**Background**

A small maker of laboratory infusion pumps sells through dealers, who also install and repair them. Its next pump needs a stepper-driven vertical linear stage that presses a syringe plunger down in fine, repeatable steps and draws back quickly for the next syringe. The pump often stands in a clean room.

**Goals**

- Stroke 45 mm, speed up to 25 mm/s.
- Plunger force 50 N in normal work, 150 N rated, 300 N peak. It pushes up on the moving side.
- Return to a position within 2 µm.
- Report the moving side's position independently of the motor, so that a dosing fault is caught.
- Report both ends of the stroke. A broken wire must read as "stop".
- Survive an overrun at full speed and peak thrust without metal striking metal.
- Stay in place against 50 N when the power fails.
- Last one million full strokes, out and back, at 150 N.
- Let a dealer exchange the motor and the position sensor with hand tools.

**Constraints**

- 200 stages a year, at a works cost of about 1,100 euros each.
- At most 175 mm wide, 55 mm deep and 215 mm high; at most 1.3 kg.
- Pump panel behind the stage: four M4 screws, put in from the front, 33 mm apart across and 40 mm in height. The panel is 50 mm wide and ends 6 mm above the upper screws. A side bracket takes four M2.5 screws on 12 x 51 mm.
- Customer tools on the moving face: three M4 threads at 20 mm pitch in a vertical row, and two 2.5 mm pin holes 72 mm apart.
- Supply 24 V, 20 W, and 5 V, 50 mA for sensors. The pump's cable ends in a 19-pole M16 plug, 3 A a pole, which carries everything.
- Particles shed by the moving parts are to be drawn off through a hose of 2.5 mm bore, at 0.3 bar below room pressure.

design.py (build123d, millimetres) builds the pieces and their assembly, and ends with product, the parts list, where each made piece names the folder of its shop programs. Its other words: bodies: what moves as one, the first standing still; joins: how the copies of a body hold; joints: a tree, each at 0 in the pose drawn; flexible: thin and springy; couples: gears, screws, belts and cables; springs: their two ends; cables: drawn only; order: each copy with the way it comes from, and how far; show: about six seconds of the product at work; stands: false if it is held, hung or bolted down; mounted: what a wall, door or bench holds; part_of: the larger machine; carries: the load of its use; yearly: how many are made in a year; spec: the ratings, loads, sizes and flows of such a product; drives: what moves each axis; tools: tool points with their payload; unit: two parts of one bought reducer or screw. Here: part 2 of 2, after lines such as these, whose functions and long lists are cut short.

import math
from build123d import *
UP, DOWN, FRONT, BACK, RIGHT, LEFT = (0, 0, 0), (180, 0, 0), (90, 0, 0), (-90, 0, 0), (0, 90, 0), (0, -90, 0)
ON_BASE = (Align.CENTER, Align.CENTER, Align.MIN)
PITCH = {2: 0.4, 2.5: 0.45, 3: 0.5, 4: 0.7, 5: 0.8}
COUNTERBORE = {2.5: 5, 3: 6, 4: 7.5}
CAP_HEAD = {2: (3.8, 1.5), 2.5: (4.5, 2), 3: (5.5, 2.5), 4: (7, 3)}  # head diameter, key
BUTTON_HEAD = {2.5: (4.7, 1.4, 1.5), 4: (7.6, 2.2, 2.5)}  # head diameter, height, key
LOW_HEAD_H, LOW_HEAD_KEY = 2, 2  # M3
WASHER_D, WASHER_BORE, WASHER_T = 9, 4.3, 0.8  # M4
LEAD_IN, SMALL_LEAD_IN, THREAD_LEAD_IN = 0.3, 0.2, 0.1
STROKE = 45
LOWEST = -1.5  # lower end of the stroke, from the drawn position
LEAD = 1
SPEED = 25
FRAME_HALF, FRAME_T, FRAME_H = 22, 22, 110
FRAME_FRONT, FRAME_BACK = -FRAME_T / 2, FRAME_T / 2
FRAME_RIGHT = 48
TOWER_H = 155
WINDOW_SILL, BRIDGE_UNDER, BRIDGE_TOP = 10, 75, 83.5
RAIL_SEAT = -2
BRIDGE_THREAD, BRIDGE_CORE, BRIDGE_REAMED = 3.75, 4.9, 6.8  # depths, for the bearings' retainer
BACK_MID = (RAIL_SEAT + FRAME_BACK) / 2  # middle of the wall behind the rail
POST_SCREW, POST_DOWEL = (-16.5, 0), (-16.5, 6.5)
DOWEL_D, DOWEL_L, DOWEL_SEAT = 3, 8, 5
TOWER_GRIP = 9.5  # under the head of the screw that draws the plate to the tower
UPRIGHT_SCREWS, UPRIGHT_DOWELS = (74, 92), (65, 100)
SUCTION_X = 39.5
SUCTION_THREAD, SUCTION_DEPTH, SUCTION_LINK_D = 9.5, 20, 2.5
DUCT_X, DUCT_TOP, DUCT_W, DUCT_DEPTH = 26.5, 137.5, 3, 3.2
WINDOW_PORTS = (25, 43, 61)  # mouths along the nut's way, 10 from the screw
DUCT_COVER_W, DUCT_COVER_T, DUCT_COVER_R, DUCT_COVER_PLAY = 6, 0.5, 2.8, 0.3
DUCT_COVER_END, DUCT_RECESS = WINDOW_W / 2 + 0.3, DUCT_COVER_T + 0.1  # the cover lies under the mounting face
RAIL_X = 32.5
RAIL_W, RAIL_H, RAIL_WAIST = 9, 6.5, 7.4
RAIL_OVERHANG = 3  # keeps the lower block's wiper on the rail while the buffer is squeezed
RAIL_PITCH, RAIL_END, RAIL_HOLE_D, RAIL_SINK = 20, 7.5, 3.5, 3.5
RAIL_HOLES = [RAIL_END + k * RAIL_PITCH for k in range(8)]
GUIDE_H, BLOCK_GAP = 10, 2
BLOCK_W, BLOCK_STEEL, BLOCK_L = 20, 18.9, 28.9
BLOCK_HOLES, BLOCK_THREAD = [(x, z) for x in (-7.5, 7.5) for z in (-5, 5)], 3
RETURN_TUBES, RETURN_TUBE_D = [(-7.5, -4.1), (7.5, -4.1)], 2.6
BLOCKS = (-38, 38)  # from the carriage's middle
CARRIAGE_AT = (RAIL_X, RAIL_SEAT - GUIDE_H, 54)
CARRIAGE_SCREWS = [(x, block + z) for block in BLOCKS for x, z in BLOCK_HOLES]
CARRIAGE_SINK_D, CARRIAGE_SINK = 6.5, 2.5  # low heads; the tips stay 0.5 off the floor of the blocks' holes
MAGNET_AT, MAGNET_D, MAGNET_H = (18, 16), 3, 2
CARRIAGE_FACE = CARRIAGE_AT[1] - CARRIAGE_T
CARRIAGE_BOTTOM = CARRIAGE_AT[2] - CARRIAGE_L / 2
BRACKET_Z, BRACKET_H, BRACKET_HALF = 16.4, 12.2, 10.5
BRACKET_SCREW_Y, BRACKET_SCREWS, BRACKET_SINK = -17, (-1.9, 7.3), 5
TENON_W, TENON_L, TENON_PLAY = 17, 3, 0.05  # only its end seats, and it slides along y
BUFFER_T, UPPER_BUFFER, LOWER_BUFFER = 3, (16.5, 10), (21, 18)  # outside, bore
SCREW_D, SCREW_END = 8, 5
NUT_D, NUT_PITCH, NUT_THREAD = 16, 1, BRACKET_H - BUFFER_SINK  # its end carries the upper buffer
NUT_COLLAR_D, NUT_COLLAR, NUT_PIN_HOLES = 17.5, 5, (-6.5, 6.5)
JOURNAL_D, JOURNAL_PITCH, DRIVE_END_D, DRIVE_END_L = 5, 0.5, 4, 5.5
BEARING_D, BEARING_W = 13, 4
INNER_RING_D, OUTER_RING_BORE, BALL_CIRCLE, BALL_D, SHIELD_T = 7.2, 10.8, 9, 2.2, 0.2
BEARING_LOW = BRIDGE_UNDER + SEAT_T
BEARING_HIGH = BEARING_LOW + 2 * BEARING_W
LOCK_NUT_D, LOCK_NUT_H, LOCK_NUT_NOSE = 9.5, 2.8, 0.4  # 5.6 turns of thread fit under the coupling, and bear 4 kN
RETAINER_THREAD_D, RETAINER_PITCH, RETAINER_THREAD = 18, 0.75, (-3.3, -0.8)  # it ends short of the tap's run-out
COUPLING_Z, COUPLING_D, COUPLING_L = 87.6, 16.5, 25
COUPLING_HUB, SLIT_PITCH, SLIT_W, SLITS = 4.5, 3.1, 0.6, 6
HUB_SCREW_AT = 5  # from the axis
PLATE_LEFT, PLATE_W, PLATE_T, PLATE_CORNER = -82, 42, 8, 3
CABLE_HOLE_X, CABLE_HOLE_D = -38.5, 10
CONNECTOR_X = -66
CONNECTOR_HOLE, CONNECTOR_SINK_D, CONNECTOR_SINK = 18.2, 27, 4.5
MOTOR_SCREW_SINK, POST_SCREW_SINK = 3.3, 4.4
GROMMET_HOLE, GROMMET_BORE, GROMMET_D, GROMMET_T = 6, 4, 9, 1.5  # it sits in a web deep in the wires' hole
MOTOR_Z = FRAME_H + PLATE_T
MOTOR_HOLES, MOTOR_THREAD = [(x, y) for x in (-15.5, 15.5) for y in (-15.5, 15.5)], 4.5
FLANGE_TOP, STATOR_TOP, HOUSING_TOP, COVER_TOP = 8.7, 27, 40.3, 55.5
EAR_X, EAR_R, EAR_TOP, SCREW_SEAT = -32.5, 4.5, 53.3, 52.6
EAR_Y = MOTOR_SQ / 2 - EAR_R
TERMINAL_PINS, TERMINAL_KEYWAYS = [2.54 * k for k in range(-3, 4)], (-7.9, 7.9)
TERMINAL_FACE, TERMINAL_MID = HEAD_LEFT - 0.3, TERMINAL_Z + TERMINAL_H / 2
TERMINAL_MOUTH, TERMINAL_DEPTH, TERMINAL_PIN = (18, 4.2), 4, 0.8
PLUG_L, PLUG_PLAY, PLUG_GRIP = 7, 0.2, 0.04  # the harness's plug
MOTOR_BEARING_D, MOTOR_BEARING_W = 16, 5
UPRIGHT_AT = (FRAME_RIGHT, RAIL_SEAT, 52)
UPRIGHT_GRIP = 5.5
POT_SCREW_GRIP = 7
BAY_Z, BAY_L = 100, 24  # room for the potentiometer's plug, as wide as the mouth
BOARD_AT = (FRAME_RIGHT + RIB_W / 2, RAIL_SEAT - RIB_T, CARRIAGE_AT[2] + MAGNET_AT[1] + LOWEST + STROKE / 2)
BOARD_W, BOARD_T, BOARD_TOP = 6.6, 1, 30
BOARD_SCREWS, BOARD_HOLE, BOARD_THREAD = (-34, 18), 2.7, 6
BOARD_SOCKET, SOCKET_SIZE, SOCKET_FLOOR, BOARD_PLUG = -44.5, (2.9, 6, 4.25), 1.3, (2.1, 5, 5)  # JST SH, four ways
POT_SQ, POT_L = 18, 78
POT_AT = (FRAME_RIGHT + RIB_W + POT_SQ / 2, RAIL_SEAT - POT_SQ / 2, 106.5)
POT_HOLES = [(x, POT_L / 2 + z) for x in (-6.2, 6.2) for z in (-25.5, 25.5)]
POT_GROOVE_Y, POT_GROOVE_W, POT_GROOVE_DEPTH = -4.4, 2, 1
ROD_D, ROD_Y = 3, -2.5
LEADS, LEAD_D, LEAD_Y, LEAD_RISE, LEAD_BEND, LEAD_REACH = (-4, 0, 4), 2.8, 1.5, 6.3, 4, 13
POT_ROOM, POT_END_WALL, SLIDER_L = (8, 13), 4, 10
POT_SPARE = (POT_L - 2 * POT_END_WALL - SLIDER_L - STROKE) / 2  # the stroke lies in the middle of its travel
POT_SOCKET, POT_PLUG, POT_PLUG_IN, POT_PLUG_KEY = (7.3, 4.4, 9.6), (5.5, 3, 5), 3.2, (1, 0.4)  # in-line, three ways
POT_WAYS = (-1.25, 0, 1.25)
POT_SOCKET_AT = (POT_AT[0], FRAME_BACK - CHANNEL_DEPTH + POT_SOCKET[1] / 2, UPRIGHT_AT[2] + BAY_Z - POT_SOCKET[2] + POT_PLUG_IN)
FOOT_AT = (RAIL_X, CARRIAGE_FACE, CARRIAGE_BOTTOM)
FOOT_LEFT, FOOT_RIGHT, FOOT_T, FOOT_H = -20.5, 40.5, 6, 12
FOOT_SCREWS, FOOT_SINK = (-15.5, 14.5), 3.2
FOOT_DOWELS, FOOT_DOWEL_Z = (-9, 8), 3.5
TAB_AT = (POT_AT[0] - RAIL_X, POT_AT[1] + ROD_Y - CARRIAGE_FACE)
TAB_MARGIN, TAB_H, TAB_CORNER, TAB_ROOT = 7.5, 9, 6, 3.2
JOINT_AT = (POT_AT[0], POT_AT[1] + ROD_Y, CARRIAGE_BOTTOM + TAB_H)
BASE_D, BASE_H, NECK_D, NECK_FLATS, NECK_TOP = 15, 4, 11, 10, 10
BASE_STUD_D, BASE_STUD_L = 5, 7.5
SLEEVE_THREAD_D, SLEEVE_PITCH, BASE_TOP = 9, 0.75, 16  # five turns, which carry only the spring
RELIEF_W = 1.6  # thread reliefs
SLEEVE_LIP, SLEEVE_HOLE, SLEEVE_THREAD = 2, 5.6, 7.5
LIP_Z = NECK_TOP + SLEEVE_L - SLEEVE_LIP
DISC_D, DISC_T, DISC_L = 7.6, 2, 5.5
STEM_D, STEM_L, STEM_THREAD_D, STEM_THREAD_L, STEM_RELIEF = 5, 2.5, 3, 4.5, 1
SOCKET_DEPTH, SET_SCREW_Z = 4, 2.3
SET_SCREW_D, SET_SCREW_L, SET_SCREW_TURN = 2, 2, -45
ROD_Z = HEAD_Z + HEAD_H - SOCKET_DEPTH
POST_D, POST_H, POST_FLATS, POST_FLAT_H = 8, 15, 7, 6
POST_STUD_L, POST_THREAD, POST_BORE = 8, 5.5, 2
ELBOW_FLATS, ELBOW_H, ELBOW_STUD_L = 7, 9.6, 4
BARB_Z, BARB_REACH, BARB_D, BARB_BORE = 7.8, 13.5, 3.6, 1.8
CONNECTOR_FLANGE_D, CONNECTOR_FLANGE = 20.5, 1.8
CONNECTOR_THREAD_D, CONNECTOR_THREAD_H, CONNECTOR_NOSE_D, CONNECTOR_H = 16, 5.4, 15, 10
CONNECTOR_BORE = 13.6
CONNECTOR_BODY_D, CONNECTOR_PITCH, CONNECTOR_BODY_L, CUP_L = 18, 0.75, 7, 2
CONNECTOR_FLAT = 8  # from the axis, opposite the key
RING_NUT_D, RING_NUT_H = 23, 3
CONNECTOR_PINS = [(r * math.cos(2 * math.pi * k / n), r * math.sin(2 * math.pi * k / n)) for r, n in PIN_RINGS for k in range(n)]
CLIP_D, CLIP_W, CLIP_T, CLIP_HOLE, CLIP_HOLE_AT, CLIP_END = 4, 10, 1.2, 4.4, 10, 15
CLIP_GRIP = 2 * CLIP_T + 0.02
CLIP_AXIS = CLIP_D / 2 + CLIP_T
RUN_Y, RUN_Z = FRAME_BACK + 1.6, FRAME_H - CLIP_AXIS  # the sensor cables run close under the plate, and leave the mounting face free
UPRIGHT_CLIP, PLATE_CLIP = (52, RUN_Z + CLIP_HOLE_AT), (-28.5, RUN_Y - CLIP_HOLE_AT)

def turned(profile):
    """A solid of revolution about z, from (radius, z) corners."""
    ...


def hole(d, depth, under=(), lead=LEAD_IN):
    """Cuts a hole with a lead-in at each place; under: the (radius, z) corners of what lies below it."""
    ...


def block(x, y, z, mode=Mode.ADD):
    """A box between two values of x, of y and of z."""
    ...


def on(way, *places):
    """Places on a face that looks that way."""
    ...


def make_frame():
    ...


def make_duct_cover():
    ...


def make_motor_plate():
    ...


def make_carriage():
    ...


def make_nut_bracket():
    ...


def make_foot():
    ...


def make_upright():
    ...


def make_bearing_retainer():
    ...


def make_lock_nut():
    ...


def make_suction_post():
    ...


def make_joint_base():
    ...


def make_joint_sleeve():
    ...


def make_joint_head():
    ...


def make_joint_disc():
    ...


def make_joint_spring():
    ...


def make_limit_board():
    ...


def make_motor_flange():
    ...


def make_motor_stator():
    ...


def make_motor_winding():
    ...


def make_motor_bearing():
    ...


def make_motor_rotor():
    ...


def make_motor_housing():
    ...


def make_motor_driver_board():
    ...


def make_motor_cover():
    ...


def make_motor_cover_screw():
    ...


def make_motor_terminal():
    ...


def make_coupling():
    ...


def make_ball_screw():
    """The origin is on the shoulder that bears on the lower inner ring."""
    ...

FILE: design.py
def make_ball_nut():
    """The origin is on the shoulder that bears on the bracket."""
    with BuildPart() as nut:
        with Locations((0, 0, -NUT_COLLAR)):
            Cylinder(NUT_COLLAR_D / 2, NUT_COLLAR, align=ON_BASE)
        Cylinder(NUT_D / 2, NUT_THREAD, align=ON_BASE)
        chamfer(nut.edges().group_by(Axis.Z)[-1] + nut.edges().group_by(Axis.Z)[0], 0.4)
        Hole(SCREW_D / 2 + 0.05)
        with on(DOWN, *[(x, 0, -NUT_COLLAR) for x in NUT_PIN_HOLES]):  # for a pin spanner
            hole(2, 2, lead=0)
    return nut.part


def make_bearing_inner_ring():
    with BuildPart() as ring:
        Cylinder(INNER_RING_D / 2, BEARING_W, align=ON_BASE)
        with on(DOWN, (0, 0, 0)):
            hole(JOURNAL_D, BEARING_W, lead=0.15)
        with Locations((0, 0, BEARING_W / 2)):  # raceway
            Torus(BALL_CIRCLE / 2, BALL_D / 2 + 0.02, mode=Mode.SUBTRACT)
    return ring.part


def make_bearing_outer_ring():
    with BuildPart() as ring:
        Cylinder(BEARING_D / 2, BEARING_W, align=ON_BASE)
        chamfer(ring.edges().filter_by(GeomType.CIRCLE), SMALL_LEAD_IN)
        Hole(OUTER_RING_BORE / 2)
        with BuildSketch(Plane.XY.offset(SHIELD_T)):  # shield, on the pair's outer side
            Circle(OUTER_RING_BORE / 2)
            Circle(INNER_RING_D / 2 + 0.15, mode=Mode.SUBTRACT)
        extrude(amount=SHIELD_T)
        with Locations((0, 0, BEARING_W / 2)):
            Torus(BALL_CIRCLE / 2, BALL_D / 2)
    return ring.part


def rail_bar(low, high, play=0.0):
    """The rail's section along z, grown by the play; its seat is y = 0."""
    w, n, h = RAIL_W / 2 + play, RAIL_WAIST / 2 + play, RAIL_H
    side = [(w, 0), (w, -0.45 * h), (n, -0.58 * h), (n, -0.68 * h), (w, -0.8 * h), (w, -0.95 * h - play), (w - 0.05 * h, -h - play)]
    with BuildPart() as bar:
        with BuildSketch(Plane.XY.offset(low)):
            Polygon(*[(-x, y) for x, y in side], *side[::-1], align=None)
        extrude(amount=high - low)
    return bar.part


def make_guide_rail():
    with BuildPart() as rail:
        add(rail_bar(-RAIL_OVERHANG, TOWER_H))
        with on(FRONT, *[(0, -RAIL_H, z) for z in RAIL_HOLES]):
            hole(COUNTERBORE[3], RAIL_SINK, [(RAIL_HOLE_D / 2, -RAIL_SINK), (RAIL_HOLE_D / 2, -RAIL_H)], lead=0)
    return rail.part


def make_guide_block():
    with BuildPart() as runner:
        block((-BLOCK_W / 2, BLOCK_W / 2), (-GUIDE_H, -BLOCK_GAP), (-BLOCK_STEEL / 2, BLOCK_STEEL / 2))
        chamfer(runner.edges().filter_by(Axis.Z).group_by(Axis.Y)[0], 0.2)
        add(rail_bar(-BLOCK_L, BLOCK_L, 0.05), mode=Mode.SUBTRACT)
        with on(FRONT, *[(x, -GUIDE_H, z) for x, z in BLOCK_HOLES]):
            hole(3, BLOCK_THREAD, lead=0)
        with Locations(*RETURN_TUBES):
            Hole(RETURN_TUBE_D / 2)
    return runner.part


def make_guide_recirculator():
    """The block's two end caps with their wipers, and the balls' return tubes between them."""
    with BuildPart() as caps:
        block((0.3 - BLOCK_W / 2, BLOCK_W / 2 - 0.3), (0.4 - GUIDE_H, -BLOCK_GAP), (BLOCK_STEEL / 2, BLOCK_L / 2))
        mirror(about=Plane.XY)
        with Locations(*RETURN_TUBES):
            Cylinder(RETURN_TUBE_D / 2, BLOCK_STEEL)
        add(rail_bar(-BLOCK_L, BLOCK_L, 0.15), mode=Mode.SUBTRACT)
    return caps.part


def make_potentiometer_housing():
    half = POT_SQ / 2
    with BuildPart() as housing:
        Box(POT_SQ, POT_SQ, POT_L, align=ON_BASE)
        with Locations(*[(x, POT_GROOVE_Y, 0) for x in (-half, half)]):
            Box(2 * POT_GROOVE_DEPTH, POT_GROOVE_W, POT_L, align=ON_BASE, mode=Mode.SUBTRACT)
        with Locations((0, 0, POT_END_WALL)):
            Box(*POT_ROOM, POT_L - 2 * POT_END_WALL, align=ON_BASE, mode=Mode.SUBTRACT)
        with on(DOWN, (0, ROD_Y, 0)):
            hole(ROD_D + 0.06, POT_END_WALL, lead=0)
        with on(FRONT, *[(x, -half, z) for x, z in POT_HOLES]):
            hole(2.5, POT_SQ, lead=0)
        for x in LEADS:  # sleeved leads
            with BuildLine(Plane.YZ.offset(x)) as path:
                FilletPolyline((LEAD_Y, POT_L), (LEAD_Y, POT_L + LEAD_RISE), (LEAD_REACH, POT_L + LEAD_RISE), radius=LEAD_BEND)
            with BuildSketch(Plane.XY.offset(POT_L)):
                with Locations((x, LEAD_Y)):
                    Circle(LEAD_D / 2)
            sweep(path=path.line)
    return housing.part


def make_potentiometer_track():
    with BuildPart() as track:
        block((-POT_ROOM[0] / 2, POT_ROOM[0] / 2), (POT_ROOM[1] / 2 - 1, POT_ROOM[1] / 2), (POT_END_WALL, POT_L - POT_END_WALL))
    return track.part


def make_potentiometer_rod():
    """The origin is at the rod's lower end; the slider carries the wiper."""
    slider = POT_AT[2] + POT_END_WALL + POT_SPARE - LOWEST - ROD_Z
    with BuildPart() as rod:
        Cylinder(ROD_D / 2 - 0.01, slider, align=ON_BASE)
        chamfer(rod.edges().group_by(Axis.Z)[0], LEAD_IN)
        block((0.1 - POT_ROOM[0] / 2, POT_ROOM[0] / 2 - 0.1), (0.1 - POT_ROOM[1] / 2 - ROD_Y, POT_ROOM[1] / 2 - 1.05 - ROD_Y), (slider, slider + SLIDER_L))
    return rod.part


def make_connector():
    with BuildPart() as connector:
        add(turned([(0, -CONNECTOR_BODY_L), (CONNECTOR_BODY_D / 2, -CONNECTOR_BODY_L), (CONNECTOR_BODY_D / 2, 0), (CONNECTOR_FLANGE_D / 2, 0),
                    (CONNECTOR_FLANGE_D / 2, CONNECTOR_FLANGE - LEAD_IN), (CONNECTOR_FLANGE_D / 2 - LEAD_IN, CONNECTOR_FLANGE), (CONNECTOR_THREAD_D / 2, CONNECTOR_FLANGE),
                    (CONNECTOR_THREAD_D / 2, CONNECTOR_THREAD_H), (CONNECTOR_NOSE_D / 2, CONNECTOR_THREAD_H + 0.5), (CONNECTOR_NOSE_D / 2, CONNECTOR_H),
                    (CONNECTOR_BORE / 2, CONNECTOR_H), (CONNECTOR_BORE / 2, CONNECTOR_FLANGE), (0, CONNECTOR_FLANGE)]))
        block((-CONNECTOR_BODY_D, -CONNECTOR_FLAT), (-CONNECTOR_BODY_D, CONNECTOR_BODY_D), (-CONNECTOR_BODY_L, 0), Mode.SUBTRACT)
        block((CONNECTOR_BORE / 2 - 0.8, CONNECTOR_BORE / 2 + 0.2), (-0.9, 0.9), (CONNECTOR_FLANGE, CONNECTOR_H - 1))  # key
        with Locations(*[(x, y, -CONNECTOR_BODY_L - CUP_L) for x, y in CONNECTOR_PINS]):  # pins, with their solder cups below
            Cylinder(0.5, CUP_L + CONNECTOR_BODY_L + CONNECTOR_H - 0.8, align=ON_BASE)
    return connector.part


def make_connector_nut():
    with BuildPart() as nut:
        Cylinder(RING_NUT_D / 2, RING_NUT_H, align=ON_BASE)
        Hole(CONNECTOR_BODY_D / 2)
        with PolarLocations(RING_NUT_D / 2, 4):
            Box(2, 2.5, RING_NUT_H, align=ON_BASE, mode=Mode.SUBTRACT)
    return nut.part


def make_elbow():
    with BuildPart() as elbow:
        with BuildSketch():
            RegularPolygon(ELBOW_FLATS / 2, 6, major_radius=False, rotation=30)
        extrude(amount=ELBOW_H)
        with Locations((0, 0, ELBOW_H)):
            Cone(2.4, 2, 0.9, align=ON_BASE)
        with Locations((0, 0, -ELBOW_STUD_L)):
            Cylinder(2.5, ELBOW_STUD_L, align=ON_BASE)
        with on(LEFT, (0, 0, BARB_Z)):
            add(turned([(0, 0), (BARB_D / 2 - 0.3, 0), (BARB_D / 2 - 0.3, BARB_REACH - 3), (BARB_D / 2, BARB_REACH - 3), (BARB_D / 2 - 0.2, BARB_REACH), (0, BARB_REACH)]))
        with on(LEFT, (-BARB_REACH, 0, BARB_Z)):
            hole(BARB_BORE, BARB_REACH, lead=0)
        with on(DOWN, (0, 0, -ELBOW_STUD_L)):
            hole(POST_BORE, ELBOW_STUD_L + BARB_Z + 1, lead=0)
    return elbow.part


def make_cable_clip():
    r, bend, upper = (CLIP_D + CLIP_T) / 2, 1 + CLIP_T / 2, CLIP_GRIP - CLIP_T / 2
    fall = math.degrees(math.asin((CLIP_AXIS - upper - bend) / (r + bend)))
    reach = (r + bend) * math.cos(math.radians(fall))
    with BuildPart() as clip:
        with BuildLine(Plane.XZ) as path:
            Line((CLIP_END, CLIP_T / 2), (0, CLIP_T / 2))
            CenterArc((0, CLIP_AXIS), r, -90, -270 - fall)
            CenterArc((reach, upper + bend), bend, 180 - fall, 90 + fall)
            Line((reach, upper), (CLIP_END, upper))
        with BuildSketch(Plane(origin=(CLIP_END, 0, CLIP_T / 2), x_dir=(0, 1, 0), z_dir=(-1, 0, 0))):
            Rectangle(CLIP_W, CLIP_T)
        sweep(path=path.line)
        with Locations((CLIP_HOLE_AT, 0)):
            Hole(CLIP_HOLE / 2)
        fillet(clip.edges().filter_by(Axis.Z).group_by(Axis.X)[-1], 0.4 * CLIP_W)
    return clip.part


def make_grommet():
    with BuildPart() as grommet:
        with Locations((0, 0, 0), (0, 0, 2 * GROMMET_T)):
            Cylinder(GROMMET_D / 2, GROMMET_T, align=ON_BASE)
        fillet(grommet.edges().filter_by(GeomType.CIRCLE), 0.4 * GROMMET_T)
        Cylinder(GROMMET_HOLE / 2, 3 * GROMMET_T, align=ON_BASE)
        Hole(GROMMET_BORE / 2)
    return grommet.part


def make_motor_plug():
    """The origin is in the middle of the terminal's floor."""
    w, h = TERMINAL_MOUTH[0] - PLUG_PLAY, TERMINAL_MOUTH[1] - PLUG_PLAY
    with BuildPart() as plug:
        block((-PLUG_L, 0), (-w / 2, w / 2), (-h / 2, h / 2))
        for y in TERMINAL_KEYWAYS:
            block((-PLUG_L, 0), (y - 0.4, y + 0.4), (-h / 2 - 1, 0))
        with on(RIGHT, *[(0, y, 0) for y in TERMINAL_PINS]):
            Box(TERMINAL_PIN - PLUG_GRIP, TERMINAL_PIN - PLUG_GRIP, 2 * TERMINAL_DEPTH, mode=Mode.SUBTRACT)
        with on(LEFT, *[(-PLUG_L, y, 0) for y in TERMINAL_PINS]):
            hole(1.4, 2, lead=0)
    return plug.part


def make_board_socket():
    with BuildPart() as socket:
        Box(*SOCKET_SIZE, align=ON_BASE)
        with Locations((0, 0, SOCKET_FLOOR)):
            Box(BOARD_PLUG[0] - PLUG_GRIP, *BOARD_PLUG[1:], align=ON_BASE, mode=Mode.SUBTRACT)
    return socket.part


def make_board_plug():
    with BuildPart() as plug:
        Box(*BOARD_PLUG, align=ON_BASE)
    return plug.part


def keyed_bar(low, high, play=0.0, mode=Mode.ADD):
    """The section of the potentiometer's plug with its key, along z."""
    (w, t, _), (key_w, key_h) = POT_PLUG, POT_PLUG_KEY
    block((-(w + play) / 2, (w + play) / 2), (-t / 2, t / 2), (low, high), mode)
    block((-key_w / 2, key_w / 2), (t / 2, t / 2 + key_h), (low, high), mode)


def make_potentiometer_socket():
    top = POT_SOCKET[2]
    with BuildPart() as socket:
        Box(*POT_SOCKET, align=ON_BASE)
        keyed_bar(top - POT_PLUG_IN, top, -PLUG_GRIP, Mode.SUBTRACT)
        with on(DOWN, *[(x, 0, 0) for x in POT_WAYS]):
            hole(1.05, 2, lead=0)
    return socket.part


def make_potentiometer_plug():
    with BuildPart() as plug:
        keyed_bar(0, POT_PLUG[2])
        with on(UP, *[(x, 0, POT_PLUG[2]) for x in POT_WAYS]):
            hole(1.05, 2, lead=0)
    return plug.part


def make_buffer(d, bore):
    with BuildPart() as buffer:
        Cylinder(d / 2, BUFFER_T, align=ON_BASE)
        Hole(bore / 2)
    return buffer.part


def make_pin(d, length, end):
    """Dowel or magnet."""
    with BuildPart() as pin:
        Cylinder(d / 2, length, align=ON_BASE)
        chamfer(pin.edges().filter_by(GeomType.CIRCLE), end)
    return pin.part


def shank_and_socket(d, length, top, key, depth):
    """Adds a screw's shank and cuts its hexagon socket."""
    add(turned([(0, 0), (d / 2, 0), (d / 2, 0.12 * d - length), (0.38 * d, -length), (0, -length)]))
    with BuildSketch(Plane.XY.offset(top)) as socket:
        RegularPolygon(key / 2, 6, major_radius=False)
    extrude(socket.sketch, amount=-depth, mode=Mode.SUBTRACT)


def make_cap_screw(d, length, low=False):
    high, key = (LOW_HEAD_H, LOW_HEAD_KEY) if low else (d, CAP_HEAD[d][1])
    with BuildPart() as screw:
        Cylinder(CAP_HEAD[d][0] / 2, high, align=ON_BASE)
        chamfer(screw.edges().group_by(Axis.Z)[-1], 0.1 * d)
        shank_and_socket(d, length, high, key, 0.55 * high)
    return screw.part


def make_washer():
    with BuildPart() as washer:
        Cylinder(WASHER_D / 2, WASHER_T, align=ON_BASE)
        Hole(WASHER_BORE / 2)
    return washer.part


def make_button_screw(d, length):
    head, high, key = BUTTON_HEAD[d]
    with BuildPart() as screw:
        with BuildSketch(Plane.XZ):
            with BuildLine():
                Polyline((0.2 * head, high), (0, high), (0, 0), (head / 2, 0), (head / 2, 0.15 * high))
                RadiusArc((head / 2, 0.15 * high), (0.2 * head, high), -0.55 * head)
            make_face()
        revolve(axis=Axis.Z)
        shank_and_socket(d, length, high, key, 0.6 * high)
    return screw.part


def make_set_screw():
    with BuildPart() as screw:
        shank_and_socket(SET_SCREW_D, SET_SCREW_L, 0, 0.9, 0.8)
    return screw.part


if __name__ == "__main__":
    stage = Location((0, 0, RAIL_OVERHANG))  # heights count from the frame's underside; the rail's end is the lowest point
    motor, pot = stage * Location((0, 0, MOTOR_Z)), stage * Location(POT_AT)
    joint = stage * Location(JOINT_AT, (0, 0, SET_SCREW_TURN))
    guides = [stage * Location((RAIL_X, RAIL_SEAT, CARRIAGE_AT[2] + z)) for z in BLOCKS]
    bearings = [stage * Location((0, 0, BEARING_LOW)), stage * Location((0, 0, BEARING_HIGH), DOWN)]
    clips = [stage * Location(Plane((UPRIGHT_CLIP[0], FRAME_BACK, RUN_Z), x_dir=(0, 0, 1), z_dir=(0, 1, 0))),
             stage * Location(Plane((PLATE_CLIP[0], RUN_Y, FRAME_H), x_dir=(0, -1, 0), z_dir=(0, 0, -1)))]
    socket = stage * Location((*BOARD_AT[:2], BOARD_AT[2] + BOARD_SOCKET), BACK)
    coupling = stage * Location((0, 0, COUPLING_Z), (0, 0, 90))  # its screws look to the back
    hub_screws = [(2, HUB_SCREW_AT, COUPLING_L / 2 + side * (COUPLING_L - COUPLING_HUB + SLIT_W / 2) / 2) for side in (-1, 1)]
    m3x8, m3x10, m3x10_low = make_cap_screw(3, 8), make_cap_screw(3, 10), make_cap_screw(3, 10, low=True)
    dowel = make_pin(DOWEL_D, DOWEL_L, 0.3)
    assembly = Compound(children=[
        stage * make_frame(),  # Frame-1
        stage * Location((0, 0, FRAME_H)) * make_motor_plate(),  # Motor plate-1
        stage * Location(UPRIGHT_AT) * make_upright(),  # Upright-1
        stage * Location(CARRIAGE_AT) * make_carriage(),  # Carriage-1
        stage * Location((0, 0, BRACKET_Z)) * make_nut_bracket(),  # Nut bracket-1
        stage * Location(FOOT_AT) * make_foot(),  # Foot-1
        stage * Location((0, FRAME_BACK - DUCT_RECESS + DUCT_COVER_T, 0), FRONT) * make_duct_cover(),  # Duct cover-1
        stage * Location((0, 0, BEARING_HIGH)) * make_bearing_retainer(),  # Bearing retainer-1
        stage * Location((0, 0, BEARING_HIGH)) * make_lock_nut(),  # Lock nut-1
        stage * Location((SUCTION_X, BACK_MID, TOWER_H)) * make_suction_post(),  # Suction post-1
        stage * Location(JOINT_AT) * make_joint_base(),  # Joint base-1
        joint * Location((0, 0, NECK_TOP)) * make_joint_sleeve(),  # Joint sleeve-1
        joint * Location((0, 0, LIP_Z + STEM_L)) * make_joint_head(),  # Joint head-1
        joint * Location((0, 0, LIP_Z)) * make_joint_disc(),  # Joint disc-1
        joint * Location((0, 0, BASE_TOP)) * make_joint_spring(),  # Joint spring-1
        stage * Location(BOARD_AT, FRONT) * make_limit_board(),  # Limit board-1
        motor * make_motor_flange(),  # Motor flange-1
        motor * make_motor_stator(),  # Motor stator-1
        motor * make_motor_winding(),  # Motor winding-1
        motor * make_motor_rotor(),  # Motor rotor-1
        *[motor * Location((0, 0, z)) * make_motor_bearing() for z in (0, STATOR_TOP + FLANGE_TOP - MOTOR_BEARING_W)],  # Motor bearing
        motor * make_motor_housing(),  # Motor housing-1
        motor * make_motor_driver_board(),  # Motor driver board-1
        motor * make_motor_cover(),  # Motor cover-1
        *[motor * Location((x, y, SCREW_SEAT)) * make_motor_cover_screw() for x, y in [(EAR_X, -EAR_Y), (EAR_X, EAR_Y), *MOTOR_HOLES[2:]]],  # Motor cover screw
        motor * make_motor_terminal(),  # Motor terminal-1
        coupling * make_coupling(),  # Coupling-1
        *[coupling * Location(place, RIGHT) * make_cap_screw(2, 6) for place in hub_screws],  # Hub screw
        stage * Location((0, 0, BEARING_LOW)) * make_ball_screw(),  # Ball screw-1
        stage * Location((0, 0, BRACKET_Z)) * make_ball_nut(),  # Ball nut-1
        *[place * make_bearing_inner_ring() for place in bearings],  # Bearing inner ring
        *[place * make_bearing_outer_ring() for place in bearings],  # Bearing outer ring
        stage * Location((RAIL_X, RAIL_SEAT, 0)) * make_guide_rail(),  # Guide rail-1
        *[place * make_guide_block() for place in guides],  # Guide block
        *[place * make_guide_recirculator() for place in guides],  # Guide recirculator
        pot * make_potentiometer_housing(),  # Potentiometer housing-1
        pot * make_potentiometer_track(),  # Potentiometer track-1
        stage * Location((*JOINT_AT[:2], ROD_Z)) * make_potentiometer_rod(),  # Potentiometer rod-1
        stage * Location((CONNECTOR_X, 0, MOTOR_Z)) * make_connector(),  # Connector-1
        stage * Location((CONNECTOR_X, 0, FRAME_H + CONNECTOR_SINK - RING_NUT_H)) * make_connector_nut(),  # Connector nut-1
        stage * Location((SUCTION_X, BACK_MID, TOWER_H + POST_H)) * make_elbow(),  # Elbow-1
        *[place * make_cable_clip() for place in clips],  # Cable clip
        stage * Location((CABLE_HOLE_X, 0, FRAME_H)) * make_grommet(),  # Grommet-1
        motor * Location((TERMINAL_FACE + TERMINAL_DEPTH, 0, TERMINAL_MID)) * make_motor_plug(),  # Motor plug-1
        socket * make_board_socket(),  # Board socket-1
        socket * Location((0, 0, SOCKET_FLOOR)) * make_board_plug(),  # Board plug-1
        stage * Location(POT_SOCKET_AT) * make_potentiometer_socket(),  # Potentiometer socket-1
        stage * Location((*POT_SOCKET_AT[:2], UPRIGHT_AT[2] + BAY_Z)) * make_potentiometer_plug(),  # Potentiometer plug-1
        stage * Location((0, 0, BRACKET_Z + NUT_THREAD)) * make_buffer(*UPPER_BUFFER),  # Upper buffer-1
        stage * Location((0, 0, BRACKET_Z - BUFFER_T)) * make_buffer(*LOWER_BUFFER),  # Lower buffer-1
        stage * Location((RAIL_X + MAGNET_AT[0], CARRIAGE_AT[1], CARRIAGE_AT[2] + MAGNET_AT[1]), FRONT) * make_pin(MAGNET_D, MAGNET_H, 0.15),  # Magnet-1
        stage * Location((*POST_DOWEL, FRAME_H - DOWEL_SEAT)) * dowel,  # Dowel-1
        *[stage * Location((FRAME_RIGHT - DOWEL_SEAT, BACK_MID, z), RIGHT) * dowel for z in UPRIGHT_DOWELS],  # Dowel
        *[stage * Location((RAIL_X + x, CARRIAGE_FACE + DOWEL_SEAT, CARRIAGE_BOTTOM + FOOT_DOWEL_Z), FRONT) * dowel for x in FOOT_DOWELS],  # Foot dowel
        *[stage * Location((RAIL_X, RAIL_SEAT - RAIL_H + RAIL_SINK, z), FRONT) * m3x10 for z in RAIL_HOLES],  # Rail screw
        *[stage * Location((RAIL_X + x, CARRIAGE_FACE + CARRIAGE_SINK, CARRIAGE_AT[2] + z), FRONT) * m3x10_low for x, z in CARRIAGE_SCREWS],  # Carriage screw
        *[stage * Location((x, y, FRAME_H + MOTOR_SCREW_SINK), DOWN) * m3x8 for x, y in MOTOR_HOLES],  # Motor screw
        *[stage * Location((RAIL_X + x, CARRIAGE_FACE - FOOT_T + FOOT_SINK, CARRIAGE_BOTTOM + FOOT_H / 2), FRONT) * m3x8 for x in FOOT_SCREWS],  # Foot screw
        *[stage * Location((BRACKET_SINK - BRACKET_HALF, BRACKET_SCREW_Y, BRACKET_Z + z), LEFT) * make_cap_screw(4, 25) for z in BRACKET_SCREWS],  # Bracket screw
        stage * Location((FRAME_HALF + TOWER_GRIP, BACK_MID, FRAME_H + PLATE_T / 2), RIGHT) * make_cap_screw(4, 16),  # Tower screw-1
        stage * Location((*POST_SCREW, MOTOR_Z - POST_SCREW_SINK)) * make_cap_screw(4, 10),  # Plate screw-1
        *[stage * Location((FRAME_RIGHT + UPRIGHT_GRIP, BACK_MID, z), RIGHT) * make_cap_screw(4, 12) for z in UPRIGHT_SCREWS],  # Upright screw
        *[stage * Location((POT_AT[0] + x, RAIL_SEAT + POT_SCREW_GRIP, POT_AT[2] + z), BACK) * make_cap_screw(2.5, 12) for x, z in POT_HOLES],  # Potentiometer screw
        *[stage * Location((BOARD_AT[0], BOARD_AT[1] - BOARD_T, BOARD_AT[2] + z), FRONT) * make_button_screw(2.5, 6) for z in BOARD_SCREWS],  # Board screw
        *[place * Location((CLIP_HOLE_AT, 0, CLIP_GRIP)) * make_washer() for place in clips],  # Clip washer
        *[place * Location((CLIP_HOLE_AT, 0, CLIP_GRIP + WASHER_T)) * make_button_screw(4, 8) for place in clips],  # Clip screw
        joint * Location((0, 0.01 - ROD_D / 2 - SET_SCREW_L, LIP_Z + STEM_L + SET_SCREW_Z), FRONT) * make_set_screw(),  # Set screw-1
    ])


def copies(name, count):
    return [f"{name}-{k + 1}" for k in range(count)]


def thread(male, d, pitch, start, end):
    return {"male": male, "d": d, "pitch": pitch, "from": list(start), "to": list(end)}


def axial(male, d, pitch, low, high, at=(0, 0)):
    return thread(male, d, pitch, (*at, low), (*at, high))


def put(names, way, travel):
    return {"put": [names] if isinstance(names, str) else names, "from": way, "travel": travel}


def on_stage(x, y, z):
    return [x, y, z + RAIL_OVERHANG]


def cable(d, finish, points):
    return {"d": d, "finish": finish, "through": [["frame", on_stage(*place), list(way)] for place, way in points]}


ABOVE, BELOW, AHEAD, BEHIND, PLUS_X, MINUS_X = [0, 0, 1], [0, 0, -1], [0, -1, 0], [0, 1, 0], [1, 0, 0], [-1, 0, 0]
CUP_Z = MOTOR_Z - CONNECTOR_BODY_L - CUP_L
WIRE_BEND, IN_CHANNEL, OUT_OF_CHANNEL = 4.5, (173, 140), 122
CABLE_BEND, BESIDE_LEG, LEG_RUN = 7, (65.5, 9.5), (68, 84)  # the limit board's cable
BUNDLE = [(0, -1.05), (-0.9, -0.55), (0.9, -0.55), (0, 0), (0.9, 0.55), (-0.9, 0.55), (0, 1.05)]  # the motor's wires in the grommet
POT_IN_CLIP, CABLE_IN_CLIP = ((-1, 0.95), (0, 1.35), (1, 0.95)), (0, -0.8)
MOTOR_PINS, POT_PINS, BOARD_PIN = (17, 18, 6, 7, 1, 8, 2), (9, 10, 11), 3  # the harness and the connector's pinout


def to_pin(pin, dip):
    """The last bend of a wire, up to its solder cup."""
    x, y = CONNECTOR_X + CONNECTOR_PINS[pin][0], CONNECTOR_PINS[pin][1]
    return [((x + dip, y, CUP_Z - dip), MINUS_X), ((x, y, CUP_Z), ABOVE)]


def through_clips(y, z):
    """The run from the upright's clip, past the rear motor screws, to the plate's clip; y and z off the clips' middles."""
    half = CLIP_W / 2 + 1
    return [((UPRIGHT_CLIP[0] + x, FRAME_BACK + CLIP_AXIS + y, RUN_Z + z), MINUS_X) for x in (half, -half)] + \
           [((x, RUN_Y + y, RUN_Z + z), MINUS_X) for x in (FRAME_HALF, PLATE_CLIP[0] + half, PLATE_CLIP[0] - half)]


def motor_wire(y, place, pin):
    start, z, (dx, dy) = TERMINAL_FACE + TERMINAL_DEPTH - PLUG_L, MOTOR_Z + TERMINAL_MID, place
    return cable(1, "light grey plastic", [((start, y, z), MINUS_X), ((start - WIRE_BEND, y, z - WIRE_BEND), BELOW), *[((CABLE_HOLE_X + dx, dy, h), BELOW) for h in (MOTOR_Z + WIRE_BEND, CUP_Z)],
                                           ((CABLE_HOLE_X - WIRE_BEND, dy, CUP_Z - WIRE_BEND - dx), MINUS_X), *to_pin(pin, WIRE_BEND)])

def potentiometer_lead(x, way):
    """From the potentiometer to its plug."""
    top, back, lane = POT_AT[2] + POT_L + LEAD_RISE, POT_AT[1] + LEAD_REACH, POT_AT[0] + way
    return cable(1, LEAD_BLUE, [((POT_AT[0] + x, back, top), BEHIND), ((POT_AT[0] + x, back + WIRE_BEND, top - WIRE_BEND), BELOW), ((lane, back + WIRE_BEND, IN_CHANNEL[0]), BELOW),
                                ((lane, POT_SOCKET_AT[1], UPRIGHT_AT[2] + BAY_Z + POT_PLUG[2]), BELOW)])


def potentiometer_wire(way, place, pin):
    """From the plug's socket to the connector."""
    lane = POT_AT[0] + way
    return cable(1, LEAD_BLUE, [*[((lane, POT_SOCKET_AT[1], h), BELOW) for h in (POT_SOCKET_AT[2], IN_CHANNEL[1])],
                                ((lane, FRAME_BACK + CLIP_AXIS + place[0], OUT_OF_CHANNEL), BELOW), *through_clips(*place), *to_pin(pin, WIRE_BEND + 1)])


def board_cable():
    x, y, z = BOARD_AT[0], BOARD_AT[1] + SOCKET_FLOOR + BOARD_PLUG[2], BOARD_AT[2] + BOARD_SOCKET
    return cable(2, "grey plastic", [((x, y, z), BEHIND), ((x + CABLE_BEND, y + CABLE_BEND, z), PLUS_X), ((BESIDE_LEG[0], y + CABLE_BEND, z + CABLE_BEND), ABOVE),
                                     *[((*BESIDE_LEG, h), ABOVE) for h in LEG_RUN], ((BESIDE_LEG[0], FRAME_BACK + CLIP_AXIS, RUN_Z + CABLE_IN_CLIP[1] - CABLE_BEND), ABOVE),
                                     *through_clips(*CABLE_IN_CLIP), *to_pin(BOARD_PIN, CABLE_BEND)])


STAINLESS, BRASS = "stainless steel 303", "brass C360"
NICKEL, BLUE, LEAD_BLUE = "#d3cfc2 metal", "#2b437f anodised aluminium", "#2c4f86 plastic"
ALUMINIUM = "aluminium 6061-T6"
MOTOR = "NEMA 17 stepper motor with integrated microstepping driver and encoder, 24 V, 2 A, 0.23 N m"
BALL_SCREW = "ground ball screw and nut 8 x 1, preloaded, connecting thread M16 x 1, 0.8 kN running, 1.6 kN at rest"
BEARING = "angular contact ball bearing 719/5, 5 x 13 x 4, 25 degrees, shielded, of a pair matched back to back with light preload, C 1.1 kN, C0 0.43 kN"
GUIDE = "profile rail and carriage miniature 9, standard, 158 long, two carriages, 1.86 kN"
POTENTIOMETER = "linear potentiometer, conductive plastic, 50 mm travel, 5 kilohm, 18 x 18"
CONNECTOR = "circular panel connector M16, 19 pins, 60 V, 3 A, body with a flat, with ring nut"
MOTOR_PARTS = ["Motor flange-1", "Motor stator-1", "Motor winding-1", "Motor rotor-1", *copies("Motor bearing", 2), "Motor housing-1", "Motor driver board-1", "Motor cover-1",
               *copies("Motor cover screw", 4), "Motor terminal-1"]
PAYLOAD_N, RATED_N, PEAK_N = 50, 150, 300

product = {
    "name": "Vertical ball-screw dosing stage, 45 mm stroke",
    "yearly": 200,
    "pieces": {
        "Frame": {"folder": "frame", "material": ALUMINIUM, "finish": NICKEL,
                  "threads": [axial(False, 5, PITCH[5], TOWER_H, TOWER_H - SUCTION_THREAD, (SUCTION_X, BACK_MID)), axial(False, RETAINER_THREAD_D, RETAINER_PITCH, BRIDGE_TOP, BRIDGE_TOP - BRIDGE_THREAD)]},
        "Motor plate": {"folder": "motor_plate", "material": ALUMINIUM, "finish": NICKEL},
        "Upright": {"folder": "upright", "material": ALUMINIUM, "finish": NICKEL},
        "Carriage": {"folder": "carriage", "material": ALUMINIUM, "finish": NICKEL},
        "Nut bracket": {"folder": "nut_bracket", "material": ALUMINIUM, "finish": NICKEL},
        "Foot": {"folder": "foot", "material": ALUMINIUM, "finish": "aluminium", "threads": [axial(False, BASE_STUD_D, PITCH[BASE_STUD_D], TAB_H, 0, TAB_AT)]},
        "Duct cover": {"folder": "duct_cover", "material": "stainless steel 304", "finish": "stainless steel"},
        "Bearing retainer": {"folder": "bearing_retainer", "material": ALUMINIUM, "finish": BLUE, "threads": [axial(True, RETAINER_THREAD_D, RETAINER_PITCH, *RETAINER_THREAD)]},
        "Lock nut": {"folder": "lock_nut", "material": STAINLESS, "finish": "stainless steel"},
        "Suction post": {"folder": "suction_post", "material": STAINLESS, "finish": "stainless steel", "threads": [axial(True, 5, PITCH[5], -RELIEF_W, -POST_STUD_L)]},
        "Joint base": {"folder": "joint_base", "material": ALUMINIUM, "finish": BLUE,
                       "threads": [axial(True, BASE_STUD_D, PITCH[BASE_STUD_D], -RELIEF_W, -BASE_STUD_L), axial(True, SLEEVE_THREAD_D, SLEEVE_PITCH, NECK_TOP + RELIEF_W, BASE_TOP)]},
        "Joint sleeve": {"folder": "joint_sleeve", "material": ALUMINIUM, "finish": BLUE, "threads": [axial(False, SLEEVE_THREAD_D, SLEEVE_PITCH, 0, SLEEVE_THREAD)]},
        "Joint head": {"folder": "joint_head", "material": BRASS, "finish": "brass",
                       "threads": [axial(True, STEM_THREAD_D, PITCH[STEM_THREAD_D], -STEM_L - STEM_RELIEF, -STEM_L - STEM_THREAD_L)]},
        "Joint disc": {"folder": "joint_disc", "material": BRASS, "finish": "brass", "threads": [axial(False, STEM_THREAD_D, PITCH[STEM_THREAD_D], 0, -DISC_L)]},
        "Joint spring": {"folder": "joint_spring", "material": "stainless steel 304", "finish": "stainless steel"},
        "Limit board": {"folder": "limit_board", "material": "FR4", "finish": "green plastic"},
        "Motor flange": {"bought": MOTOR, "material": "die-cast aluminium", "finish": "#262626 paint", "grams": 28, "threads": [axial(False, 3, PITCH[3], 0, MOTOR_THREAD, at) for at in MOTOR_HOLES]},
        "Motor stator": {"bought": MOTOR, "material": "laminated steel", "finish": "#262626 paint", "grams": 105},
        "Motor winding": {"bought": MOTOR, "material": "copper", "finish": "copper", "grams": 35},
        "Motor rotor": {"bought": MOTOR, "material": "steel", "finish": "ground steel", "grams": 56},
        "Motor bearing": {"bought": MOTOR, "material": "bearing steel", "finish": "ground steel", "grams": 5},
        "Motor housing": {"bought": MOTOR, "material": "die-cast aluminium", "finish": "#262626 paint", "grams": 36},
        "Motor driver board": {"bought": MOTOR, "material": "FR4", "finish": "green plastic", "grams": 10},
        "Motor cover": {"bought": MOTOR, "material": "PC", "finish": "#94959a plastic", "grams": 10},
        "Motor cover screw": {"bought": MOTOR, "material": "steel", "finish": "zinc steel", "grams": 0.2},
        "Motor terminal": {"bought": MOTOR, "material": "PA6", "finish": "#e6e3cc plastic", "grams": 2},
        "Coupling": {"bought": "flexible slit coupling 16.5 x 25, clamp hubs, bores 4 and 5, 0.5 N m", "material": "aluminium", "finish": BLUE, "grams": 10,
                     "threads": [thread(False, 2, PITCH[2], (-SLIT_W / 2, HUB_SCREW_AT, z), (-5, HUB_SCREW_AT, z)) for z in ((COUPLING_HUB - SLIT_W / 2) / 2, COUPLING_L - (COUPLING_HUB - SLIT_W / 2) / 2)]},
        "Hub screw": {"bought": "ISO4762 M2x6"},
        "Ball screw": {"bought": BALL_SCREW, "material": "bearing steel", "finish": "grey steel", "grams": 28,
                       "threads": [axial(True, JOURNAL_D, JOURNAL_PITCH, BEARING_HIGH - BEARING_LOW - 0.5, BEARING_HIGH - BEARING_LOW + LOCK_NUT_H + 0.2)]},
        "Ball nut": {"bought": BALL_SCREW, "material": "bearing steel", "finish": "grey steel", "grams": 18, "threads": [axial(True, NUT_D, NUT_PITCH, 0, NUT_THREAD)]},
        "Bearing inner ring": {"bought": BEARING, "material": "bearing steel", "finish": "ground steel", "grams": 0.6},
        "Bearing outer ring": {"bought": BEARING, "material": "bearing steel", "finish": "ground steel", "grams": 1.6},
        "Guide rail": {"bought": GUIDE, "material": "bearing steel", "finish": "ground steel", "grams": 59},
        "Guide block": {"bought": GUIDE, "material": "bearing steel", "finish": "ground steel", "grams": 14,
                        "threads": [thread(False, 3, PITCH[3], (x, -GUIDE_H, z), (x, BLOCK_THREAD - GUIDE_H, z)) for x, z in BLOCK_HOLES]},
        "Guide recirculator": {"bought": GUIDE, "material": "acetal (POM)", "finish": "black plastic", "grams": 2},
        "Potentiometer housing": {"bought": POTENTIOMETER, "material": "aluminium", "finish": "#35547f paint", "grams": 42,
                                  "threads": [thread(False, 2.5, PITCH[2.5], (x, POT_SQ / 2, z), (x, -POT_SQ / 2, z)) for x, z in POT_HOLES]},
        "Potentiometer track": {"bought": POTENTIOMETER, "material": "FR4", "finish": "black plastic", "grams": 1},
        "Potentiometer rod": {"bought": POTENTIOMETER, "material": STAINLESS, "finish": "stainless steel", "grams": 6},
        "Connector": {"bought": CONNECTOR, "material": "brass", "finish": "gold", "grams": 14, "threads": [axial(True, CONNECTOR_BODY_D, CONNECTOR_PITCH, 0, -CONNECTOR_BODY_L)]},
        "Connector nut": {"bought": "slotted ring nut M18 x 0.75", "material": "brass", "finish": "brass", "grams": 3, "threads": [axial(False, CONNECTOR_BODY_D, CONNECTOR_PITCH, 0, RING_NUT_H)]},
        "Elbow": {"bought": "elbow hose barb fitting M5, hose 2.5 mm, nickel-plated brass", "material": "brass", "finish": "nickel", "grams": 4, "threads": [axial(True, 5, PITCH[5], 0, -ELBOW_STUD_L)]},
        "Cable clip": {"bought": "nylon P-clip 4 mm, 10 wide, M4, black", "material": "PA6", "finish": "black plastic", "grams": 0.55, "flexible": True},
        "Grommet": {"bought": "rubber grommet for a 6 mm hole, 6 x 4, 1.5 mm panel", "material": "rubber", "finish": "black rubber", "grams": 0.23, "flexible": True},
        "Motor plug": {"bought": "keyed crimp plug, 7 ways, 2.54 pitch, 3 A", "material": "PA6", "finish": "#e6e3cc plastic", "grams": 0.8},
        "Board socket": {"bought": "JST SH header BM04B-SRSS-TB, 4 ways, 1 A", "material": "PA6", "finish": "white plastic", "grams": 0.1},
        "Board plug": {"bought": "JST SH plug SHR-04V-S, 4 ways, 1 A", "material": "PA6", "finish": "white plastic", "grams": 0.1},
        "Potentiometer socket": {"bought": "keyed in-line crimp socket, 3 ways, 1.25 pitch, 1 A", "material": "PA6", "finish": "white plastic", "grams": 0.25},
        "Potentiometer plug": {"bought": "keyed crimp plug, 3 ways, 1.25 pitch, 1 A", "material": "PA6", "finish": "white plastic", "grams": 0.1},
        "Upper buffer": {"bought": "polyurethane buffer washer 16.5 x 10 x 3, 80 Shore A", "material": "TPU", "finish": "#808488 rubber", "grams": 0.5},
        "Lower buffer": {"bought": "polyurethane buffer washer 21 x 18 x 3, 80 Shore A", "material": "TPU", "finish": "#808488 rubber", "grams": 0.33},
        "Magnet": {"bought": "MAGNET 3x2"},
        "Dowel": {"bought": "ISO2338 3x8"},
        "Foot dowel": {"bought": "ISO2338 3x8"},
        "Carriage screw": {"bought": "low head socket screw DIN 7984 M3x10, A2", "material": "stainless steel 304", "finish": "stainless steel", "grams": 0.8, "threads": [axial(True, 3, PITCH[3], 0, -10)]},
        "Clip washer": {"bought": "ISO7089 M4", "finish": "stainless steel"},
        "Foot screw": {"bought": "ISO4762 M3x8", "finish": "grey steel"},
        "Bracket screw": {"bought": "ISO4762 M4x25", "finish": "grey steel"},  # class 10.9, drawn to 4 kN
        **{name: {"bought": size, "finish": "stainless steel"} for name, size in {
            "Rail screw": "ISO4762 M3x10", "Motor screw": "ISO4762 M3x8",
            "Tower screw": "ISO4762 M4x16", "Plate screw": "ISO4762 M4x10", "Upright screw": "ISO4762 M4x12", "Potentiometer screw": "ISO4762 M2.5x12",
            "Board screw": "ISO7380 M2.5x6", "Clip screw": "ISO7380 M4x8"}.items()},
        "Set screw": {"bought": "ISO4026 M2x2", "finish": "blackened steel"},
    },
    "bodies": {
        "frame": ["Frame-1"],
        "carriage": ["Carriage-1", "Nut bracket-1", "Ball nut-1", "Foot-1", "Joint base-1", "Joint sleeve-1", "Joint head-1", "Joint disc-1", "Joint spring-1", "Set screw-1",
                     "Potentiometer rod-1", "Magnet-1", *copies("Guide block", 2), *copies("Guide recirculator", 2), "Upper buffer-1", "Lower buffer-1", *copies("Foot dowel", 2),
                     *copies("Carriage screw", 8), *copies("Foot screw", 2), *copies("Bracket screw", 2)],
        "spindle": ["Ball screw-1", "Motor rotor-1", "Coupling-1", "Lock nut-1", *copies("Bearing inner ring", 2), *copies("Hub screw", 2)],
    },
    "joins": [
        ["Coupling-1", "Motor rotor-1", "clamp"], ["Coupling-1", "Ball screw-1", "clamp"],
        *[[name, "Frame-1", "press"] for name in copies("Dowel", 3)], *[[name, "Carriage-1", "press"] for name in copies("Foot dowel", 2)],
        *[[name, "Bearing retainer-1", "press"] for name in copies("Bearing outer ring", 2)],
        ["Magnet-1", "Carriage-1", "glue"], *[[name, "Nut bracket-1", "glue"] for name in ("Upper buffer-1", "Lower buffer-1")],
        ["Duct cover-1", "Frame-1", "glue"], ["Potentiometer socket-1", "Upright-1", "glue"],
        # medium thread locker where the torque reverses or a piece is only hand tight; it also seals the extraction port, and sets the elbow's direction
        *[[*pair, "glue"] for pair in (("Lock nut-1", "Ball screw-1"), ("Ball nut-1", "Nut bracket-1"), ("Joint disc-1", "Joint head-1"), ("Joint sleeve-1", "Joint base-1"),
                                       ("Joint base-1", "Foot-1"), ("Suction post-1", "Frame-1"), ("Elbow-1", "Suction post-1"),
                                       ("Bearing retainer-1", "Frame-1"), ("Connector nut-1", "Connector-1"))],
        ["Board socket-1", "Limit board-1", "solder"],
        # sprung contacts and friction locks hold the plugs, which pull out by hand
        ["Motor plug-1", "Motor terminal-1", "press"], ["Board plug-1", "Board socket-1", "press"], ["Potentiometer plug-1", "Potentiometer socket-1", "press"],
    ],
    "joints": [
        {"name": "lift", "type": "slide", "on": "frame", "moves": "carriage", "at": on_stage(*CARRIAGE_AT), "axis": ABOVE, "range": [LOWEST, LOWEST + STROKE]},
        {"name": "screw", "type": "hinge", "on": "frame", "moves": "spindle", "at": on_stage(0, 0, BRIDGE_UNDER), "axis": ABOVE},
    ],
    "couples": [{"follows": "screw", "drive": "lift", "ratio": -360 / LEAD, "between": ["Ball screw-1", "Ball nut-1"], "unit": True}],
    # The motor could push 1.3 kN from rest; the driver's current is set for 300 N, about a quarter of what the bearings bear at rest.
    # There is no brake. Without power the detent torque, about 0.012 N m, holds 84 N: the carriage and the payload (0.007 N m at the screw).
    # A greater force comes only from the plunger's back pressure, which lifts the foot and dies away as it yields: it gives no dose.
    "drives": [{"joint": "lift", "by": ["Motor stator-1", "Motor rotor-1"], "rated": RATED_N, "peak": PEAK_N, "speed": SPEED, "brake": False}],
    "tools": [{"on": "Foot-1", "at": on_stage(RAIL_X, CARRIAGE_FACE - FOOT_T / 2, CARRIAGE_BOTTOM), "payload_kg": PAYLOAD_N / 10}],
    "springs": [{"copy": "Joint spring-1", "from": ["carriage", on_stage(*JOINT_AT[:2], JOINT_AT[2] + BASE_TOP)], "to": ["carriage", on_stage(*JOINT_AT[:2], JOINT_AT[2] + LIP_Z - DISC_T)]}],
    # All rails come from the host through the 19-pin connector (3 A a pin); the host fuses them, and its stop button cuts the 24 V rail and the enable line.
    # 24 V, 2 A peak: two wires of 0.25 mm2 to the motor's terminal, and on to the driver board in the motor's head, which also reads the encoder.
    # Signal common, step, direction, enable and stall output: the terminal's other five wires.
    # 5 V reference, 1 mA: the potentiometer's two ends; its wiper goes to the host's converter by the third wire. All three pass the plug in the upright's back.
    # 5 V, 20 mA: the limit board, with its two outputs, by a four-core cable. They are normally closed: each sinks the current of the host's pull-up
    # while the carriage is clear of its limit, and opens at the limit, or if any of the four cores breaks.
    "cables": [
        *[motor_wire(*wire) for wire in zip(TERMINAL_PINS, BUNDLE, MOTOR_PINS)],
        *[potentiometer_lead(*lead) for lead in zip(LEADS, POT_WAYS)],
        *[potentiometer_wire(*wire) for wire in zip(POT_WAYS, POT_IN_CLIP, POT_PINS)],
        board_cable(),
    ],
    "order": [
        {"put": ["Frame-1"]}, put("Duct cover-1", BEHIND, 10),
        put("Dowel-1", ABOVE, 60), put(["Dowel-2", "Dowel-3"], PLUS_X, 15),
        put("Guide rail-1", AHEAD, 25), put(copies("Rail screw", 8), AHEAD, 25),
        put(["Guide block-1", "Guide recirculator-1"], BELOW, 40), put(["Guide block-2", "Guide recirculator-2"], ABOVE, 90),
        {"group": "bearing", "steps": [{"put": ["Bearing retainer-1"]}, *[put([f"Bearing outer ring-{k}", f"Bearing inner ring-{k}"], BELOW, 12) for k in (2, 1)]]},
        put("@bearing", ABOVE, 85),
        {"group": "bracket", "steps": [{"put": ["Nut bracket-1"]}, put("Lower buffer-1", BELOW, 12), put("Upper buffer-1", ABOVE, 10)]},
        put("@bracket", AHEAD, 35), put(["Ball screw-1", "Ball nut-1"], BELOW, 100), put("Lock nut-1", ABOVE, 80),
        # The harness is made on the bench with the plate: the wires are soldered to the connector and each cup is sleeved; the motor's seven are fed
        # through the grommet before their contacts are clicked into the plug. On the stage it is only plugged in and clipped. The sleeves are left out
        {"group": "plate", "steps": [{"put": ["Motor plate-1"]}, put("Connector-1", ABOVE, 15), put("Connector nut-1", BELOW, 15), put("Grommet-1", BELOW, 10)]},
        put("@plate", ABOVE, 55), put("Tower screw-1", PLUS_X, 40), put("Plate screw-1", ABOVE, 20),
        {"group": "motor", "steps": [{"put": MOTOR_PARTS}, put("Coupling-1", BELOW, 30), put("Hub screw-2", BEHIND, 15)]},
        put("@motor", ABOVE, 75), put(copies("Motor screw", 4), BELOW, 20), put("Hub screw-1", BEHIND, 20),
        put("Suction post-1", ABOVE, 30), put("Elbow-1", ABOVE, 15),
        {"group": "board", "steps": [{"put": ["Limit board-1"]}, put("Board socket-1", BEHIND, 8)]},
        {"group": "upright", "steps": [{"put": ["Upright-1"]}, put("@board", AHEAD, 12), put(copies("Board screw", 2), AHEAD, 12)]},
        put("@upright", PLUS_X, 20), put(copies("Upright screw", 2), PLUS_X, 35),
        {"group": "carriage", "steps": [{"put": ["Carriage-1"]}, put("Magnet-1", BEHIND, 10), put(copies("Foot dowel", 2), AHEAD, 10)]},
        # The nut aligns itself with the screw: the carriage floats 0.2 each way in x on its screws, and the bracket 0.2 in y in its notch. These ten screws are
        # tightened at the top of the stroke, next to the bearings, with the carriage's edge clocked parallel to the rail within 0.02.
        {"put": ["@carriage"], "path": [[TENON_L + 1, 0, 0], [0, -25, 0]]}, put(copies("Bracket screw", 2), MINUS_X, 45), put(copies("Carriage screw", 8), AHEAD, 20),
        {"group": "socket", "steps": [{"put": ["Joint sleeve-1"]}, put("Joint head-1", ABOVE, 12), put("Joint disc-1", BELOW, 20)]},
        {"group": "foot", "steps": [{"put": ["Foot-1"]}, put("Joint base-1", ABOVE, 15), put("Joint spring-1", ABOVE, 12), put("@socket", ABOVE, 20)]},
        put("@foot", AHEAD, 25), put(copies("Foot screw", 2), AHEAD, 15),
        {"put": ["Potentiometer housing-1", "Potentiometer track-1", "Potentiometer rod-1"], "path": [[0, 0, 8], [30, 0, 0]]},
        put(copies("Potentiometer screw", 4), BEHIND, 25),
        put("Set screw-1", [math.sin(math.radians(SET_SCREW_TURN)), -math.cos(math.radians(SET_SCREW_TURN)), 0], 25),
        put("Motor plug-1", MINUS_X, 15), put("Board plug-1", BEHIND, 25),
        put("Potentiometer socket-1", BEHIND, 12), {"put": ["Potentiometer plug-1"], "path": [[0, 0, POT_PLUG_IN + 1], [0, 12, 0]]},
        *[put(f"{name}-{k}", way, 15) for k, way in ((1, BEHIND), (2, BELOW)) for name in ("Cable clip", "Clip washer", "Clip screw")],
    ],
    "show": [{"move": {"lift": LOWEST + STROKE}, "seconds": STROKE / SPEED + 0.2, "steady": True},
             *[{"move": {"lift": height}, "seconds": 1.4} for height in (2 * STROKE / 3, STROKE / 3, 0)]],
    "carries": [{"on": ["Foot-1"], "newtons": PAYLOAD_N, "way": ABOVE}],
    "stands": False,
    "mounted": ["Frame-1"],
    "part_of": "infusion pump",
    "spec": {"grams": 1100, "volts": 24, "watts": 20, "mates": [["Motor plate-1", "NEMA 17"]],
             "loads": [{"on": "Foot-1", "newtons": PEAK_N, "way": ABOVE}],
             "flows": [{"of": "air", "bar": 0.3, "bore": BARB_BORE, "in": on_stage(DUCT_COVER_END + 1, FRAME_BACK - (DUCT_RECESS + DUCT_DEPTH) / 2, WINDOW_PORTS[0]),  # suction, 0.3 bar under the room's pressure
                        "out": on_stage(SUCTION_X - BARB_REACH + 1, BACK_MID, TOWER_H + POST_H + BARB_Z)}]},
}
